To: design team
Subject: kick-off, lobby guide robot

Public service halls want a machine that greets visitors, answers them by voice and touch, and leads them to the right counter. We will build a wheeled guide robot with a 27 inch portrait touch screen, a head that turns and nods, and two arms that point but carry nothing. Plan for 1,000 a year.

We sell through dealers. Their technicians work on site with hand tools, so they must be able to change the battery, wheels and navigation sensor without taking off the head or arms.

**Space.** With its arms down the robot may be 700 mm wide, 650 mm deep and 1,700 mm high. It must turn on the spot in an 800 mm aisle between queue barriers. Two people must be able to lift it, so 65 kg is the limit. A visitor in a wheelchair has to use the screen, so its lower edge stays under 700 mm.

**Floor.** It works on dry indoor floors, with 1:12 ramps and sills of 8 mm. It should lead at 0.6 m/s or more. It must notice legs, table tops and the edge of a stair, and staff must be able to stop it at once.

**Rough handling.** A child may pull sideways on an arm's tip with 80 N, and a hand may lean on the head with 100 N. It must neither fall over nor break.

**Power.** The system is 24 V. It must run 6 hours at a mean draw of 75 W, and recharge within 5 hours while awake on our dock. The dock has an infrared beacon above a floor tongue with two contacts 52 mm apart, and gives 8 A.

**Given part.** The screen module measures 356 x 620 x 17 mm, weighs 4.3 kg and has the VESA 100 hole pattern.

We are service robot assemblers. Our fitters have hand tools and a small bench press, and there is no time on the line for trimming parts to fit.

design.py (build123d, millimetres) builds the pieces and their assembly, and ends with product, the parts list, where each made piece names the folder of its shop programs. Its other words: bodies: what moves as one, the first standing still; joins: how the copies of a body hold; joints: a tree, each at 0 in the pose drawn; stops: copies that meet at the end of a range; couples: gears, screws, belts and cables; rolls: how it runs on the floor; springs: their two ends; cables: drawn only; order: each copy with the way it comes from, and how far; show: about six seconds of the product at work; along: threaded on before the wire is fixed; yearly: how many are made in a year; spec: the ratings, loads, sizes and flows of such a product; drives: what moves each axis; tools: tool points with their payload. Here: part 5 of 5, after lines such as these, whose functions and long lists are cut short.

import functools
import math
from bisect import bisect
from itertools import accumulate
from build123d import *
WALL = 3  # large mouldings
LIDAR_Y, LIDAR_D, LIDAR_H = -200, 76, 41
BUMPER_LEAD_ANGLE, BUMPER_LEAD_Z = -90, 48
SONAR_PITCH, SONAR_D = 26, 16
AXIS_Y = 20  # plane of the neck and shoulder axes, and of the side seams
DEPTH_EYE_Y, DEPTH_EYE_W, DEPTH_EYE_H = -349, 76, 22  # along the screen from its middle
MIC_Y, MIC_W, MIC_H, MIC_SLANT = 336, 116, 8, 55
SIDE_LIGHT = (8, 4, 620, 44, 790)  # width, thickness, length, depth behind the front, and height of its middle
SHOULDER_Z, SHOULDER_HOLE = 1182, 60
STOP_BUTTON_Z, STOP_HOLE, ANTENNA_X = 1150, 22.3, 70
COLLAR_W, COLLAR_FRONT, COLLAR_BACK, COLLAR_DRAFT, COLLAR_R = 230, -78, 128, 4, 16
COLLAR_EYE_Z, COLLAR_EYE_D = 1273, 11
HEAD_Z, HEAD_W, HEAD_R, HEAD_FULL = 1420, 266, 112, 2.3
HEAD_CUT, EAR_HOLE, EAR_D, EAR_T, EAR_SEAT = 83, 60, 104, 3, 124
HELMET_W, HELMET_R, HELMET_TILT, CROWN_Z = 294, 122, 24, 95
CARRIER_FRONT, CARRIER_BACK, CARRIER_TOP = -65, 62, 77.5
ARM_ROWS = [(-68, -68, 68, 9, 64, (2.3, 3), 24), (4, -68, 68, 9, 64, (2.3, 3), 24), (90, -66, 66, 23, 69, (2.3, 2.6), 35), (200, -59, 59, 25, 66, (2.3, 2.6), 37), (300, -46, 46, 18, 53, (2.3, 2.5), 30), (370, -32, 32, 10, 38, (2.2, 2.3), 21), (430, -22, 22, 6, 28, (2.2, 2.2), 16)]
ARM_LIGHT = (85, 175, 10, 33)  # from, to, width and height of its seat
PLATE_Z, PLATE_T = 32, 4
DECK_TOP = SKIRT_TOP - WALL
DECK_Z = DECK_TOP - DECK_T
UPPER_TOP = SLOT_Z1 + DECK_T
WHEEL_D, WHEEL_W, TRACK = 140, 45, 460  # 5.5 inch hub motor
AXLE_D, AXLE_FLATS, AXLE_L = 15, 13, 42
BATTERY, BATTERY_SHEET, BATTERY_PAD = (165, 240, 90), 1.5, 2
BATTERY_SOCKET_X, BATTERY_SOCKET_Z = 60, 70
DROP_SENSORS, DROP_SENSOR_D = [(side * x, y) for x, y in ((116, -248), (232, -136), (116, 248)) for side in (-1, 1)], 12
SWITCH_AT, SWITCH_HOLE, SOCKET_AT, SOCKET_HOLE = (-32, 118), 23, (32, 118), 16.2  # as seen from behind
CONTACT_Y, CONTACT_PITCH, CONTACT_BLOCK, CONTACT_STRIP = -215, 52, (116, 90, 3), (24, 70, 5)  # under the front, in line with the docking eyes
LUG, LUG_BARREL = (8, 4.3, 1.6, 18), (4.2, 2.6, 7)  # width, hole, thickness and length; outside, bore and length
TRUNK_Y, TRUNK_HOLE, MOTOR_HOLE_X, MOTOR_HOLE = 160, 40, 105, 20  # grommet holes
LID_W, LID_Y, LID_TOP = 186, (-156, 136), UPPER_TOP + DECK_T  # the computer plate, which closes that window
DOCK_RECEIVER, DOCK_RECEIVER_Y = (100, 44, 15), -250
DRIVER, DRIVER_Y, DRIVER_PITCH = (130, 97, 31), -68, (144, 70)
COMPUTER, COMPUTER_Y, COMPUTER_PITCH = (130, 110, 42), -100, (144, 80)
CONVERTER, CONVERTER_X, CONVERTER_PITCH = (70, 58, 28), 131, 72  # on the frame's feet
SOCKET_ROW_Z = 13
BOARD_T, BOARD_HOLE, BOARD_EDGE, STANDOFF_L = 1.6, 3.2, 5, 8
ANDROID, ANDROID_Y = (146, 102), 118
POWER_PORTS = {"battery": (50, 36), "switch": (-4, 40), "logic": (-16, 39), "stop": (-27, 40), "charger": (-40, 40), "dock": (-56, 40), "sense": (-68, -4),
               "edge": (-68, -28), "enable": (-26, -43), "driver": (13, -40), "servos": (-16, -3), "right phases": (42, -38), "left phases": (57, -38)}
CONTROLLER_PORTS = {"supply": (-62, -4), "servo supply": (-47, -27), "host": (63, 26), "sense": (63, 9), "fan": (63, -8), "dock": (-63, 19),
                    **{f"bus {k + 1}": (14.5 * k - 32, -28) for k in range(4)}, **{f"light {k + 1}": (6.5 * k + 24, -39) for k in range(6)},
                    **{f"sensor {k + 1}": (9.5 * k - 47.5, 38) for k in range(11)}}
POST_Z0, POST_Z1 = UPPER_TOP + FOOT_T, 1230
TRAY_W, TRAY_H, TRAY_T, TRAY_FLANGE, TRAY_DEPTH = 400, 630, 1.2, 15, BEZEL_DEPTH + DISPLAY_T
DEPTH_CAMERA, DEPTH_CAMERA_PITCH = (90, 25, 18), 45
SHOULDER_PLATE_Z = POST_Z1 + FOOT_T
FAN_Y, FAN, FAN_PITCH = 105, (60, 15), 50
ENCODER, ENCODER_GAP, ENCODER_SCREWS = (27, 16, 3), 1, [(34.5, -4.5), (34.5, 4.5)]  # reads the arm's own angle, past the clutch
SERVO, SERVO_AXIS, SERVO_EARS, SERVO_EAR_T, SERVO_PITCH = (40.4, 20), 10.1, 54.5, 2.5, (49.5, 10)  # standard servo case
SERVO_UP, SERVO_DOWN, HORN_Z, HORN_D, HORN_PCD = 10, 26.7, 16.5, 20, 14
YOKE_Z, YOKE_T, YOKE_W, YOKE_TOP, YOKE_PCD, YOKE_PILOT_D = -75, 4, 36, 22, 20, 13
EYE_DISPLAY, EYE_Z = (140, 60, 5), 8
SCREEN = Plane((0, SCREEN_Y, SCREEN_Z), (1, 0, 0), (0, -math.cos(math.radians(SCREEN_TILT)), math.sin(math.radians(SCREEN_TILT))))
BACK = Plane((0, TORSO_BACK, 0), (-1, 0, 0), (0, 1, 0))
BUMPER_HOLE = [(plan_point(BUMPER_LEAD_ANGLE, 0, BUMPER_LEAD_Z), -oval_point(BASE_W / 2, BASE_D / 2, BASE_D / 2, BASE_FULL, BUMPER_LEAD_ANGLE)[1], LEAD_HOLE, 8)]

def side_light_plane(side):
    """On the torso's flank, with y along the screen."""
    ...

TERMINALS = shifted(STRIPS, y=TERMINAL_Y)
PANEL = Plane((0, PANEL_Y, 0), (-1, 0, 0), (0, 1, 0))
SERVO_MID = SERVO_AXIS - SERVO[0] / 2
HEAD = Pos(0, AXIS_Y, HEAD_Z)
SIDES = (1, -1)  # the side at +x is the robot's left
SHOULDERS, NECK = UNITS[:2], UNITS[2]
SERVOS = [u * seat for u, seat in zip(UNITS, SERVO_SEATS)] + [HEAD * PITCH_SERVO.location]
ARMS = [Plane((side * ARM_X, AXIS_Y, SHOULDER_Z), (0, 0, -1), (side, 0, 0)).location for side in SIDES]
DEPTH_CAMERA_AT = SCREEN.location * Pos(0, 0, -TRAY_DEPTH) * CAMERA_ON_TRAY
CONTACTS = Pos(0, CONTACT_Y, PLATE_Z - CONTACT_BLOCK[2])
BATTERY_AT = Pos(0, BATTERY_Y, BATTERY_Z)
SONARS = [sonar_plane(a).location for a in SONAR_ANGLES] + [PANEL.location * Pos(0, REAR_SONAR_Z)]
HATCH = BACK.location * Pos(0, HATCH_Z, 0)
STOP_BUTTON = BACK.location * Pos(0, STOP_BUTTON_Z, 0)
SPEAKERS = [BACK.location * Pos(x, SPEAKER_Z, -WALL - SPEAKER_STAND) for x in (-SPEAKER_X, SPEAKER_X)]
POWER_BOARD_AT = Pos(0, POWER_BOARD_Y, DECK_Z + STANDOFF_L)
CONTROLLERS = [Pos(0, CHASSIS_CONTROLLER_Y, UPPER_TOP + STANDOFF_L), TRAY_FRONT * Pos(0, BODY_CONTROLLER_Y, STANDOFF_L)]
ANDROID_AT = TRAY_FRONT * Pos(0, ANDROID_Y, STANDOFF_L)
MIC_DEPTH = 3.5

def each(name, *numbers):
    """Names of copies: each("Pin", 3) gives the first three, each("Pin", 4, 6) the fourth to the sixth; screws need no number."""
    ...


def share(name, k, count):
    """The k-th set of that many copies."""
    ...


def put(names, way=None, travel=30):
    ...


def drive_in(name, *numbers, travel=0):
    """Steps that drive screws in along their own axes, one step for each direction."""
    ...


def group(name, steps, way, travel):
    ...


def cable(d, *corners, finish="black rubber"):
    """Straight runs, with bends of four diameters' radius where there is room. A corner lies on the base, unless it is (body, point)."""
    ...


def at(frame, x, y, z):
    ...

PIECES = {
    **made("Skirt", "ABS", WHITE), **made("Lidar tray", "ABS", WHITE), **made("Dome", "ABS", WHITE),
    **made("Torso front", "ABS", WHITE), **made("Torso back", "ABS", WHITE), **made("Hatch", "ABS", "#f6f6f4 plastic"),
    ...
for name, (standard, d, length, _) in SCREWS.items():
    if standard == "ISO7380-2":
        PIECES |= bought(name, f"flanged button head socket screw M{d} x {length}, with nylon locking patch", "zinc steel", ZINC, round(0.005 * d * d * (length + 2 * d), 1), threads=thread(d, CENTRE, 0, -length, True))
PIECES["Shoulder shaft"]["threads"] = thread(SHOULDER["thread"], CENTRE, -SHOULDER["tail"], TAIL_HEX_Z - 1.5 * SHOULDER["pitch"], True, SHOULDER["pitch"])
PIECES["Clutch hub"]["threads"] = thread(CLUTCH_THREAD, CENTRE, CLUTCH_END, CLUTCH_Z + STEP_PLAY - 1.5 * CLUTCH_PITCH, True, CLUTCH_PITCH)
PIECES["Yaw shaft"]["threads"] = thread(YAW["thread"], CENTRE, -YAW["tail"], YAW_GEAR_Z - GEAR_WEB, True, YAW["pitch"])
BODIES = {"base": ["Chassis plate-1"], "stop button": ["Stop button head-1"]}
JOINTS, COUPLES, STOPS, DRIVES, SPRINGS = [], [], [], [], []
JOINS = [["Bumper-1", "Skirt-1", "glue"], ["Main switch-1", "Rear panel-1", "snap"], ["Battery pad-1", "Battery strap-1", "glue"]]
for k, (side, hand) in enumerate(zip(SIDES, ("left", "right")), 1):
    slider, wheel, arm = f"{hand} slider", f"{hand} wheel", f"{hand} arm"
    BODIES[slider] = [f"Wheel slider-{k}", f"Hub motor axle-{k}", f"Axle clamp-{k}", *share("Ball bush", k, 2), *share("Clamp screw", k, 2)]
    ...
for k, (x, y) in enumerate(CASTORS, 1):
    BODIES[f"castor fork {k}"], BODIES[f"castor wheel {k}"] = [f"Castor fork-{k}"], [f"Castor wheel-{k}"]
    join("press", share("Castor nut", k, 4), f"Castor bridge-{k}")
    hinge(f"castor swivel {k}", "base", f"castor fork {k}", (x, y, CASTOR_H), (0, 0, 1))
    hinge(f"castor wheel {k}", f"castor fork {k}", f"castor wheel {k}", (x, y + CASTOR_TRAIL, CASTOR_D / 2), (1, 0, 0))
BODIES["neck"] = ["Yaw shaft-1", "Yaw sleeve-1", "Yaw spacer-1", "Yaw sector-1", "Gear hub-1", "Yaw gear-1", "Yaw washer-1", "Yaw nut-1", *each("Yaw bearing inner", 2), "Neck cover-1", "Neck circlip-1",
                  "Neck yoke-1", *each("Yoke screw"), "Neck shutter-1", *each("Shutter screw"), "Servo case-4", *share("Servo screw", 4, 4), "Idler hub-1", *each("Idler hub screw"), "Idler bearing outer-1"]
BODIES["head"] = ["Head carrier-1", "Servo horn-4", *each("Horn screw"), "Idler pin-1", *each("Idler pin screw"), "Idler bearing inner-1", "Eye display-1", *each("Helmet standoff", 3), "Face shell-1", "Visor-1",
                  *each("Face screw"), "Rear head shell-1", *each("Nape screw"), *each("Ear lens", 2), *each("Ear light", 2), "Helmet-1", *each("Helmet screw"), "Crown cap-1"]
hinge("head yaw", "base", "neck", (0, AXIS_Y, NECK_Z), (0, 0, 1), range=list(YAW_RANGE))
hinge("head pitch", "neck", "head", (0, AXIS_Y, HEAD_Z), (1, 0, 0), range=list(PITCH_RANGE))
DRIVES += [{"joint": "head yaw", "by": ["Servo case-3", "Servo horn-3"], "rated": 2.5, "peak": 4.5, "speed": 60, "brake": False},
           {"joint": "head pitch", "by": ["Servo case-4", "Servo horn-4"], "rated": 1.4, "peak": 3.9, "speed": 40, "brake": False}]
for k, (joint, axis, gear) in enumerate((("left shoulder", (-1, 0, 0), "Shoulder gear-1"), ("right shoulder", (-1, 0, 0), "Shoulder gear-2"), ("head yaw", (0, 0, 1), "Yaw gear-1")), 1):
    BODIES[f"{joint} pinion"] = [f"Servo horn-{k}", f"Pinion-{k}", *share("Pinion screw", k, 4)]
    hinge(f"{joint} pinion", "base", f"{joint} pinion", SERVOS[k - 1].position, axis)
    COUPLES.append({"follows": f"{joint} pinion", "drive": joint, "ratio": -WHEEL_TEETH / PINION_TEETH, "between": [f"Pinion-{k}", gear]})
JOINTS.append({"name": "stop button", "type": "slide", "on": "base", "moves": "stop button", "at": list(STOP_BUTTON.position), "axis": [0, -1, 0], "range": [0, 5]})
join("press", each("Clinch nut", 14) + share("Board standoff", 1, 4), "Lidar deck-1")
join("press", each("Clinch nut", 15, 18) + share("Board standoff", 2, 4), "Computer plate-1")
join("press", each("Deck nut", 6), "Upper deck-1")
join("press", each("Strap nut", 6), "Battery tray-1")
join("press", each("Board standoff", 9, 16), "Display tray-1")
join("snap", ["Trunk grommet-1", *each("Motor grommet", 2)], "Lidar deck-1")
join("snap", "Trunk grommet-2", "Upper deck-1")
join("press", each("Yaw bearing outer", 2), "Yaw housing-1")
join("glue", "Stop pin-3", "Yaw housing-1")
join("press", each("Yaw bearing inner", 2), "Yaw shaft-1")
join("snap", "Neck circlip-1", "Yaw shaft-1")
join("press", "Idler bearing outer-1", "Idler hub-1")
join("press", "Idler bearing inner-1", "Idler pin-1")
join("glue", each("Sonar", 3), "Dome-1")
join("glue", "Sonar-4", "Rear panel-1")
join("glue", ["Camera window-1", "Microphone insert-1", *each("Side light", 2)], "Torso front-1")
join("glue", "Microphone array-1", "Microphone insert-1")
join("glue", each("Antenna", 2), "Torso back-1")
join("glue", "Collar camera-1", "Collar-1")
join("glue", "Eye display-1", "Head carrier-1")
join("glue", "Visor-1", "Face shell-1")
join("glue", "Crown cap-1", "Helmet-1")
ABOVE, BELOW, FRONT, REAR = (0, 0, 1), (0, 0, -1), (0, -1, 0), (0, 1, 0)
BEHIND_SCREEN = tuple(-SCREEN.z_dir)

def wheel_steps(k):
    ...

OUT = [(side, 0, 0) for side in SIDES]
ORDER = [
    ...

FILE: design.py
    *group("front", [
        put("Torso front-1"), put(["Camera window-1", "Microphone insert-1"], SCREEN.z_dir), put("Microphone array-1", BEHIND_SCREEN, 15),
        *group("screen", [
            put("Display tray-1"), put(each("Board standoff", 9, 16), SCREEN.z_dir), put(each("Screen standoff", 4), BEHIND_SCREEN), *drive_in("Standoff screw"),
            put(["Display-1", "Depth camera-1"], SCREEN.z_dir),
            *drive_in("Display screw"), *drive_in("Camera screw"), put(["Controller board-2", "Android board-1"], BEHIND_SCREEN), *drive_in("Board screw", 9, 16)], BEHIND_SCREEN, 220),
        *drive_in("Front screw"), put(["Left trim-1", "Side light-1"], OUT[0]), put(["Right trim-1", "Side light-2"], OUT[1])], FRONT, 220), *drive_in("Rail screw"),
    # The lidar, the computer plate and the back go on last, so that lidar, driver and fuses are reached with only the back off.
    {"group": "lidar", "steps": [put("Lidar plate-1"), put("Lidar-1", BELOW), *drive_in("Lidar screw")]},
    *({"put": names, "path": [[0, 0, LIDAR_H + 5], [0, 120, 0], [0, 0, 210], [0, 330, 0]]} for names in (["@lidar"], each("Lidar plate screw"))),
    {"group": "computers", "steps": [
        put("Computer plate-1"), put(each("Clinch nut", 15, 18) + share("Board standoff", 2, 4), BELOW), put("Navigation computer-1", ABOVE, 50),
        *drive_in("Unit screw", 5, 8), put("Controller board-1", ABOVE), *drive_in("Board screw", 5, 8)]},
    *({"put": names, "path": [[0, 0, 218], [0, 330, 0]]} for names in (["@computers"], each("Computer plate screw"))),
    *group("back", [
        put("Torso back-1"), put(["Stop button body-1", "Stop button head-1"], REAR), put("Stop button nut-1", FRONT), put("Stop button contacts-1", FRONT),
        put(each("Speaker", 2) + each("Antenna", 2), FRONT), *drive_in("Speaker screw")], REAR, 140), *drive_in("Back screw"),
    *group("hatch", [put("Hatch-1"), put("Fan-1", FRONT), *drive_in("Fan screw")], REAR, 30), *drive_in("Hatch screw"),
    # Wheels, castors and drop sensors are changed from below, and the battery through the rear panel, with all covers on.
    *wheel_steps(1), *wheel_steps(2),
    {"group": "battery", "steps": [
        put("Battery tray-1"), put(each("Strap nut", 4), BELOW), put(each("Strap nut", 5, 6), FRONT), put("Battery-1", ABOVE),
        *group("battery strap", [put("Battery strap-1"), put("Battery pad-1", BELOW, 100)], ABOVE, 100), *drive_in("Strap screw")]},
    {"put": ["@battery"], "path": [[0, 14, 0], [0, 0, 4], [0, 390, 0]]},
    *group("rear panel", [put("Rear panel-1"), put(["Main switch-1", "Sonar-4"], REAR), put("Charge socket-1", FRONT), put("Charge socket nut-1", REAR)], REAR, 60),
    *drive_in("Panel screw"), *drive_in("Battery screw"),
]


def plug(frame, place, height=35, seat=BOARD_T):
    """The last two corners of a cable that comes down on a board's socket."""
    return [at(frame, *place, seat + height), at(frame, *place, seat)]


def power_port(name):
    return plug(POWER_BOARD_AT, POWER_PORTS[name], 36)


def chassis_port(name, height=35):
    return plug(CONTROLLERS[0], CONTROLLER_PORTS[name], height)


def body_port(name, height=35):
    return plug(CONTROLLERS[1], CONTROLLER_PORTS[name], height)


def android_port(k, row, height=30):
    """The k-th of five sockets from the robot's right, in the lower (-1) or the upper (1) row."""
    return plug(ANDROID_AT, (24 * (3 - k), row * (ANDROID[1] / 2 - 8)), height, BOARD_T + 8)


def unit_port(size, x, y, z, k, out, rise=0):
    """The k-th socket in a cased unit's rear face."""
    x, y, z = x + size[0] / 5 * (k - 2.5), y + size[1] / 2, z + SOCKET_ROW_Z
    return [*[(x, y + out, z + rise)] * bool(rise), (x, y + out, z), (x, y - 4, z)]


def driver_port(k):
    return unit_port(DRIVER, 0, DRIVER_Y, DECK_TOP, k, 22)


def computer_port(k, rise=45):
    return unit_port(COMPUTER, 0, COMPUTER_Y, LID_TOP, k, 45, rise)


def converter_port(side, k, rise=45):
    return unit_port(CONVERTER, side * CONVERTER_X, 0, POST_Z0, k, 24, rise)


def trunk(x, y, *heights):
    """Upright through the grommets behind the boards."""
    return [(x, TRUNK_Y + y, z) for z in heights]


def behind_screen(x, y, depth=70):
    return at(SCREEN.location, x, y, -depth)


def in_head(x, y, z, owner="head"):
    return owner, at(HEAD, x, y, z)


def through_neck(x, y):
    return [(x, AXIS_Y + y, SHOULDER_PLATE_Z - 80), in_head(x, y, YOKE_Z + 20, "neck")]


def servo_lead(k, out):
    return [at(SERVOS[k], SERVO_MID - SERVO[0] / 2 - run, 0, 8 - SERVO_DOWN) for run in (0, out)]


# Supply rails
#   24 V battery rail: pack, 30 A, through fuse F1 (25 A) on the power board. Diodes keep the socket and the dock contacts dead, and a resistor drains their leakage from the contacts.
#     The dock gives 8 A, of which the running robot takes 3: a six-hour day is back in 4 hours, an empty pack in 5. The cord gives 5 A, for 5 hours switched off.
#     The robot drives forward onto the dock's tongue with the beacon in sight; the dock's voltage and the pack's gauge tell it that it charges.
#     It reverses only to leave the dock, 0.3 m along the way it came, at 0.1 m/s and behind the rear sonar and drop sensors.
#   Stop circuit, all in series: main switch, fuse F4 (0.2 A), one NC contact of the stop button, the bumper's NC chain, relay K2, which holds itself, and a watchdog transistor.
#     That conducts only while the chassis controller's program beats. The beat ends when a drop sensor loses the floor, the navigation computer falls silent
#     or a read-back is wrong; a hang, a lost lead or a dead converter does the same. K2 then drops within 60 ms.
#     The cord's plug bridges the socket's third pin to minus, which holds the watchdog off: with the cord in, K2 can't pull in.
#     Closing the circuit again starts nothing: K2 pulls in only on a pulse from the controller, after a touch on the screen. It reads back the chain, K2 and the drive rail.
#   24 V servo rail: through fuse F3 (7.5 A) and K2, which cuts it at once, to the servo converter, 12 V 10 A, and the body controller.
#     Its four bus sockets feed the shoulder, yaw and pitch servos (2.5 A stall each; encoders inside), each through a 3 A resettable fuse.
#   24 V drive rail: charged through a resistor, then through relay K1 (30 A). The stop button's other NC contact opens the driver's stop input, and K2 its enable input.
#     On either, or after 0.1 s without a message, the driver brakes on its own ramp of 1.2 m/s2; the capacitor on K1's coil drops it about a second after K2.
#     Hub motor driver (2 x 6.3 A, 20 A peak in all): phases, Hall sensors and encoder of each wheel in one cable through its axle, with a plug beside the slider; RS-485 from the chassis controller.
#     Whenever this rail is under 10 V, K3 and K4 drop and short each motor's phases. Their coils hang on the pack's side of K1, and the motors give only 7 V at 1 m/s,
#     so a rolling robot can't hold them in. On a 1:12 ramp it then only creeps, and it can still be pushed away. There is no holding brake: it parks on level floor.
#   24 V logic rail: through fuse F2 (7.5 A) and the main switch to the logic converter, 12 V, limited to 10 A, whose leads of 1.5 mm2 bear that, for
#     the navigation computer (1.3 A), which feeds the lidar and the depth camera at 5 V and talks to the Android board by Ethernet;
#     the chassis controller (0.3 A), which feeds and reads the drop sensors, sonars and dock receiver at 5 V;
#     the Android board (3.5 A), with the display, eye display, microphones, collar camera, speakers and antennas;
#     the body controller (1 A), which reads the arms' encoders and switches the lights (fuse 1.1 A; their plugs pass the shafts' bores) and the fan (0.5 A).
# The robot runs at 0.7 m/s only where the depth camera has seen floor, and free room up to its crown; else at 0.25 m/s, from which it stops within the drop sensors' lead.
# The arms and head hold by their servos' gears.
# The robot turns on the spot only once both arm encoders read hanging arms.
RED, GREY = "red rubber", "grey rubber"
CABLES = [
    cable(7, *(at(BATTERY_AT, BATTERY_SOCKET_X, BATTERY[1] / 2 + y, BATTERY_SOCKET_Z + z) for y, z in ((8, 0), (50, 0), (50, 52))), *trunk(7, -7, 160, 237), *power_port("battery"), finish=RED),
    cable(3, *(at(BATTERY_AT, -BATTERY_SOCKET_X, BATTERY[1] / 2 + y, BATTERY_SOCKET_Z + z) for y, z in ((6, 0), (30, 0), (30, 48))), *trunk(-14, 0, 155, 300), *chassis_port("bus 2", 40), finish=GREY),
    cable(5, at(PANEL.location, *SWITCH_AT, -25), (32, 222, 118), *trunk(5, 3, 165, 237), *power_port("switch"), finish=RED),
    cable(5, at(PANEL.location, *SOCKET_AT, -12), (-32, 222, 118), *trunk(-5, 3, 165, 237), *power_port("charger"), finish=RED),
    *(cable(3, *(at(CONTACTS, x, y + LUG[3] - LUG[0] / 2 + run, LUG_BARREL[0] / 2) for run in (0, 11)), (x, CONTACT_Y + 14, 150), *trunk(-7 + x / 14, -7, 155, 237), *power_port("dock"), finish=finish)
      for (x, y), finish in zip(TERMINALS, ("black rubber", RED))),
    cable(7, at(POWER_BOARD_AT, *POWER_PORTS["driver"], BOARD_T + 4), driver_port(3)[-1], finish=RED),
    cable(4, *power_port("left phases")[::-1], *driver_port(4)),
    cable(4, *power_port("right phases")[::-1], (-39, 8, 238), *driver_port(1)),
    cable(4, *converter_port(1, 4)[::-1], *trunk(10, -5, 317, 237), *power_port("servos"), finish=RED),
    cable(4, *converter_port(-1, 1)[::-1], *trunk(-10, -5, 317, 237), *power_port("logic"), finish=RED),
    *(cable(3, at(STOP_BUTTON, x, -19, -39), at(STOP_BUTTON, x, -50, -39), (-x, 85, 1040), (-x, 85, 400), *way, finish="yellow rubber")
      for x, way in ((5, [*trunk(-3, -11, 330, 237), *power_port("stop")]), (-5, [*trunk(-1, -4, 330, 232), (-26, 100, 244), (-18, 20, 238), *driver_port(2)]))),
    cable(3, *chassis_port("bus 1")[::-1], *trunk(3, -11, 298, 230), (-20, 100, 240), (-13, 20, 235), *driver_port(2), finish=GREY),
    cable(4, *chassis_port("sense")[::-1], *trunk(2, 2, 298, 237), *power_port("sense"), finish=GREY),
    cable(4, (0, LIDAR_Y, UPPER_TOP), (0, LIDAR_Y, 315), *computer_port(3, 46), finish=GREY),
    cable(4, *converter_port(-1, 2)[::-1], *computer_port(1), finish=RED),
    cable(4, *converter_port(-1, 3, 30)[::-1], *chassis_port("supply", 36), finish=RED),
    cable(3, *chassis_port("host", 40)[::-1], *computer_port(4, 34), finish=GREY),

    cable(3, BUMPER_HOLE[0][0], (0, -235, BUMPER_LEAD_Z), (0, -215, 150), *trunk(0, 8, 150, 237), *power_port("edge"), finish="yellow rubber"),
    cable(3, *power_port("enable")[::-1], *driver_port(2), finish="yellow rubber"),
    cable(4, (0, DOCK_RECEIVER_Y + DOCK_RECEIVER[1] / 2, DECK_Z - 10), (0, -190, DECK_Z - 10), (-20, 100, 165), *trunk(-3, 13, 165, 298), *chassis_port("dock"), finish=GREY),
    *(cable(3, (x, y, PLATE_Z + 32), (x, y, 150), *[(math.copysign(70, x), -70, 160)] * (y < 0), *trunk(*slot, 160, 298), *chassis_port(f"sensor {k}"), finish=GREY)
      for (x, y), slot, k in zip(DROP_SENSORS, ((-12, 5), (12, 5), (-10, 9), (10, 9), (-7, 12), (7, 12)), (2, 9, 3, 8, 4, 7))),
    *(cable(3, *(at(sonar, SONAR_PITCH / 2, 0, z) for z in (-18, -45)), *way, *chassis_port(f"sensor {k}"), finish=GREY)
      for sonar, way, k in zip(SONARS, (*([(x, -180, 285), (x, 100, 298)] for x in (-88, 84, 90)), [(-13, 215, 160), *trunk(3, 13, 160, 298)]), (1, 10, 11, 6))),
    cable(5, *converter_port(-1, 4, 130)[::-1], behind_screen(-20, -300, 100), behind_screen(-20, 20, 100), *android_port(1, -1), finish=RED),
    cable(4, *converter_port(-1, 3, 130)[::-1], behind_screen(-10, -300, 100), *body_port("supply", 50), finish=RED),
    cable(5, *converter_port(1, 1, 130)[::-1], behind_screen(10, -300, 100), *body_port("servo supply", 45), finish=RED),
    cable(4, *computer_port(2, 130)[::-1], behind_screen(0, -300, 110), behind_screen(0, 20, 110), *android_port(2, -1), finish=GREY),
    cable(3, *(at(DEPTH_CAMERA_AT, x, 0, DEPTH_CAMERA[2] / 2) for x in (DEPTH_CAMERA[0] / 2, 70)), behind_screen(70, DEPTH_EYE_Y, 70), *computer_port(4, 130), finish=GREY),
    cable(5, behind_screen(0, 0, TRAY_DEPTH + 6), behind_screen(0, 0, 72), *android_port(3, -1)),
    cable(3, *body_port("host")[::-1], *android_port(4, -1), finish=GREY),
    cable(3, at(HATCH, 22, FAN_Y - 27, -WALL - FAN[1]), at(HATCH, 22, FAN_Y - 27, -60), (-40, 20, 740), *body_port("fan", 60), finish=RED),
    cable(3, behind_screen(0, MIC_Y, MIC_DEPTH + WALL + 6), behind_screen(0, MIC_Y, 38), behind_screen(0, 260, 65), *android_port(3, 1), finish=GREY),
    cable(3, (0, COLLAR_FRONT + 12, COLLAR_EYE_Z), (0, -52, COLLAR_EYE_Z), (8, -60, 1240), behind_screen(24, 260, 65), *android_port(4, 1), finish=GREY),
    # Into the head, side by side in the yaw shaft
    cable(4, *body_port("bus 2", 60)[::-1], behind_screen(5, 150, 120), *through_neck(3, 0), *(("neck", p) for p in servo_lead(3, 14)[::-1])),
    cable(4, *android_port(2, 1, 50)[::-1], *through_neck(-2, -2.7), in_head(-8, 12, EYE_Z, "neck"), in_head(0, -30, EYE_Z), in_head(0, CARRIER_FRONT + 6, EYE_Z), finish=GREY),
    cable(4, *servo_lead(2, 55), (-85, 65, 1150), behind_screen(-40, 100, 120), *body_port("bus 3", 60)),
]
for k, (side, hand) in enumerate(zip(SIDES, ("left", "right"))):
    slider, arm, axle_end = f"{hand} slider", f"{hand} arm", TRACK / 2 - WHEEL_W / 2 - AXLE_L
    socket = servo_lead(k, 18)
    CABLES += [
        cable(6, *driver_port((4, 1)[k])[::-1], (side * 68, 4, 236), (side * MOTOR_HOLE_X, 0, 236), (side * MOTOR_HOLE_X, 0, 160), (side * 125, 70, 125),
              (slider, (side * 130, 50, WHEEL_D / 2)), (slider, (side * 130, 0, WHEEL_D / 2)), (slider, (side * axle_end, 0, WHEEL_D / 2))),
        cable(4, *socket, (socket[1].X, socket[1].Y, 1085), (side * 100, AXIS_Y, 1060), *body_port(f"bus {(1, 4)[k]}", 60)),
        cable(2, *(at(SHOULDERS[k], *p) for p in ((28, ENCODER[1] / 2, -1.5), (28, 45, -5), (-20, 50, -45))), (side * 90, -10, 1060), *body_port(f"sensor {(1, 11)[k]}", 50), finish=GREY),
        cable(2, *body_port(f"light {k + 1}", 50)[::-1], (side * 60, 0, 1100), (side * 105, AXIS_Y, SHOULDER_Z), *((arm, at(ARMS[k], *p)) for p in ((0, 0, 30), (55, 0, 38), (ARM_LIGHT[0], 0, ARM_LIGHT[3] + 1))), finish=RED),
        cable(2, *body_port(f"light {k + 3}", 50)[::-1], behind_screen(-15, 150, 120), *through_neck(-3.5 + 2.2 * k, 2.5 + 1.5 * k), in_head(-5, 30, 0, "neck"), in_head(0, 10, 36),
              in_head(side * 90, 0, 36), in_head(side * 108, 0, 23), in_head(side * EAR_SEAT, 0, 23), finish=RED),
        cable(2, *(side_light_plane(side).from_local_coords((0, 20 - SIDE_LIGHT[2] / 2, z)) for z in (0, -25)), behind_screen(side * 180, -340, 110), behind_screen(side * 60, -250, 110), *body_port(f"light {k + 5}", 50), finish=RED),
        *(cable(1.5, at(SPEAKERS[k], x, 0, -33), at(SPEAKERS[k], x, 0, -70), *(p + Vector(x, 0, 0) for p in android_port((5, 1)[k], 1, 50)), finish=finish) for x, finish in ((-3, RED), (3, "black rubber"))),
        cable(1.5, *(at(BACK.location, -side * ANTENNA_X, STOP_BUTTON_Z, z) for z in (-WALL - 1, -60)), *android_port((5, 1)[k], 1, 60)),
    ]

product = {
    "name": "Lobby guide robot with a 27 inch screen",
    "yearly": 1000,
    "pieces": PIECES,
    "bodies": BODIES,
    "joins": JOINS,
    "joints": JOINTS,
    "stops": STOPS,
    "couples": COUPLES,
    "springs": SPRINGS,
    "drives": DRIVES,
    "tools": [{"on": f"Outer arm shell-{k}", "at": list(at(arm, ARM_ROWS[-1][0], 0, ARM_ROWS[-1][6])), "payload_kg": 0} for k, arm in enumerate(ARMS, 1)],  # the arms only point
    "rolls": {"along": list(FRONT), "wheels": [["left wheel", "Hub motor wheel-1"], ["right wheel", "Hub motor wheel-2"], *([f"castor wheel {k}", f"Castor wheel-{k}"] for k in range(1, 5))]},
    "cables": CABLES,
    "order": ORDER,
    "show": [
        {"light": True, "move": {"roll": 500}, "seconds": 1.2},
        {"move": {"head pitch": 14, "left shoulder": 25, "right shoulder": 25}, "seconds": 0.7},
        {"move": {"head pitch": -10, "head yaw": 42, "left shoulder": 88, "right shoulder": -18}, "seconds": 1.4},
        {"move": {"head pitch": 0, "head yaw": -42, "left shoulder": -18, "right shoulder": 88}, "seconds": 2},
        {"move": {"head yaw": 0, "left shoulder": 0, "right shoulder": 0, "roll": 1100}, "seconds": 1.6},
    ],
    "spec": {"size": [606, 576, 1542], "grams": 50000, "volts": 24, "watts": 75, "run_hours": 6, "mates": [["Display tray-1", "VESA 100"]],
             # A child pulls an arm's tip sideways, and a hand leans on the head.
             "loads": [{"on": "Inner arm shell-1", "newtons": 80, "way": list(OUT[0]), "at": list(at(ARMS[0], 400, 0, 10))},
                       {"on": "Crown cap-1", "newtons": 100, "way": list(BELOW), "at": [0, AXIS_Y, HEAD_Z + HELMET_R]}]},
}
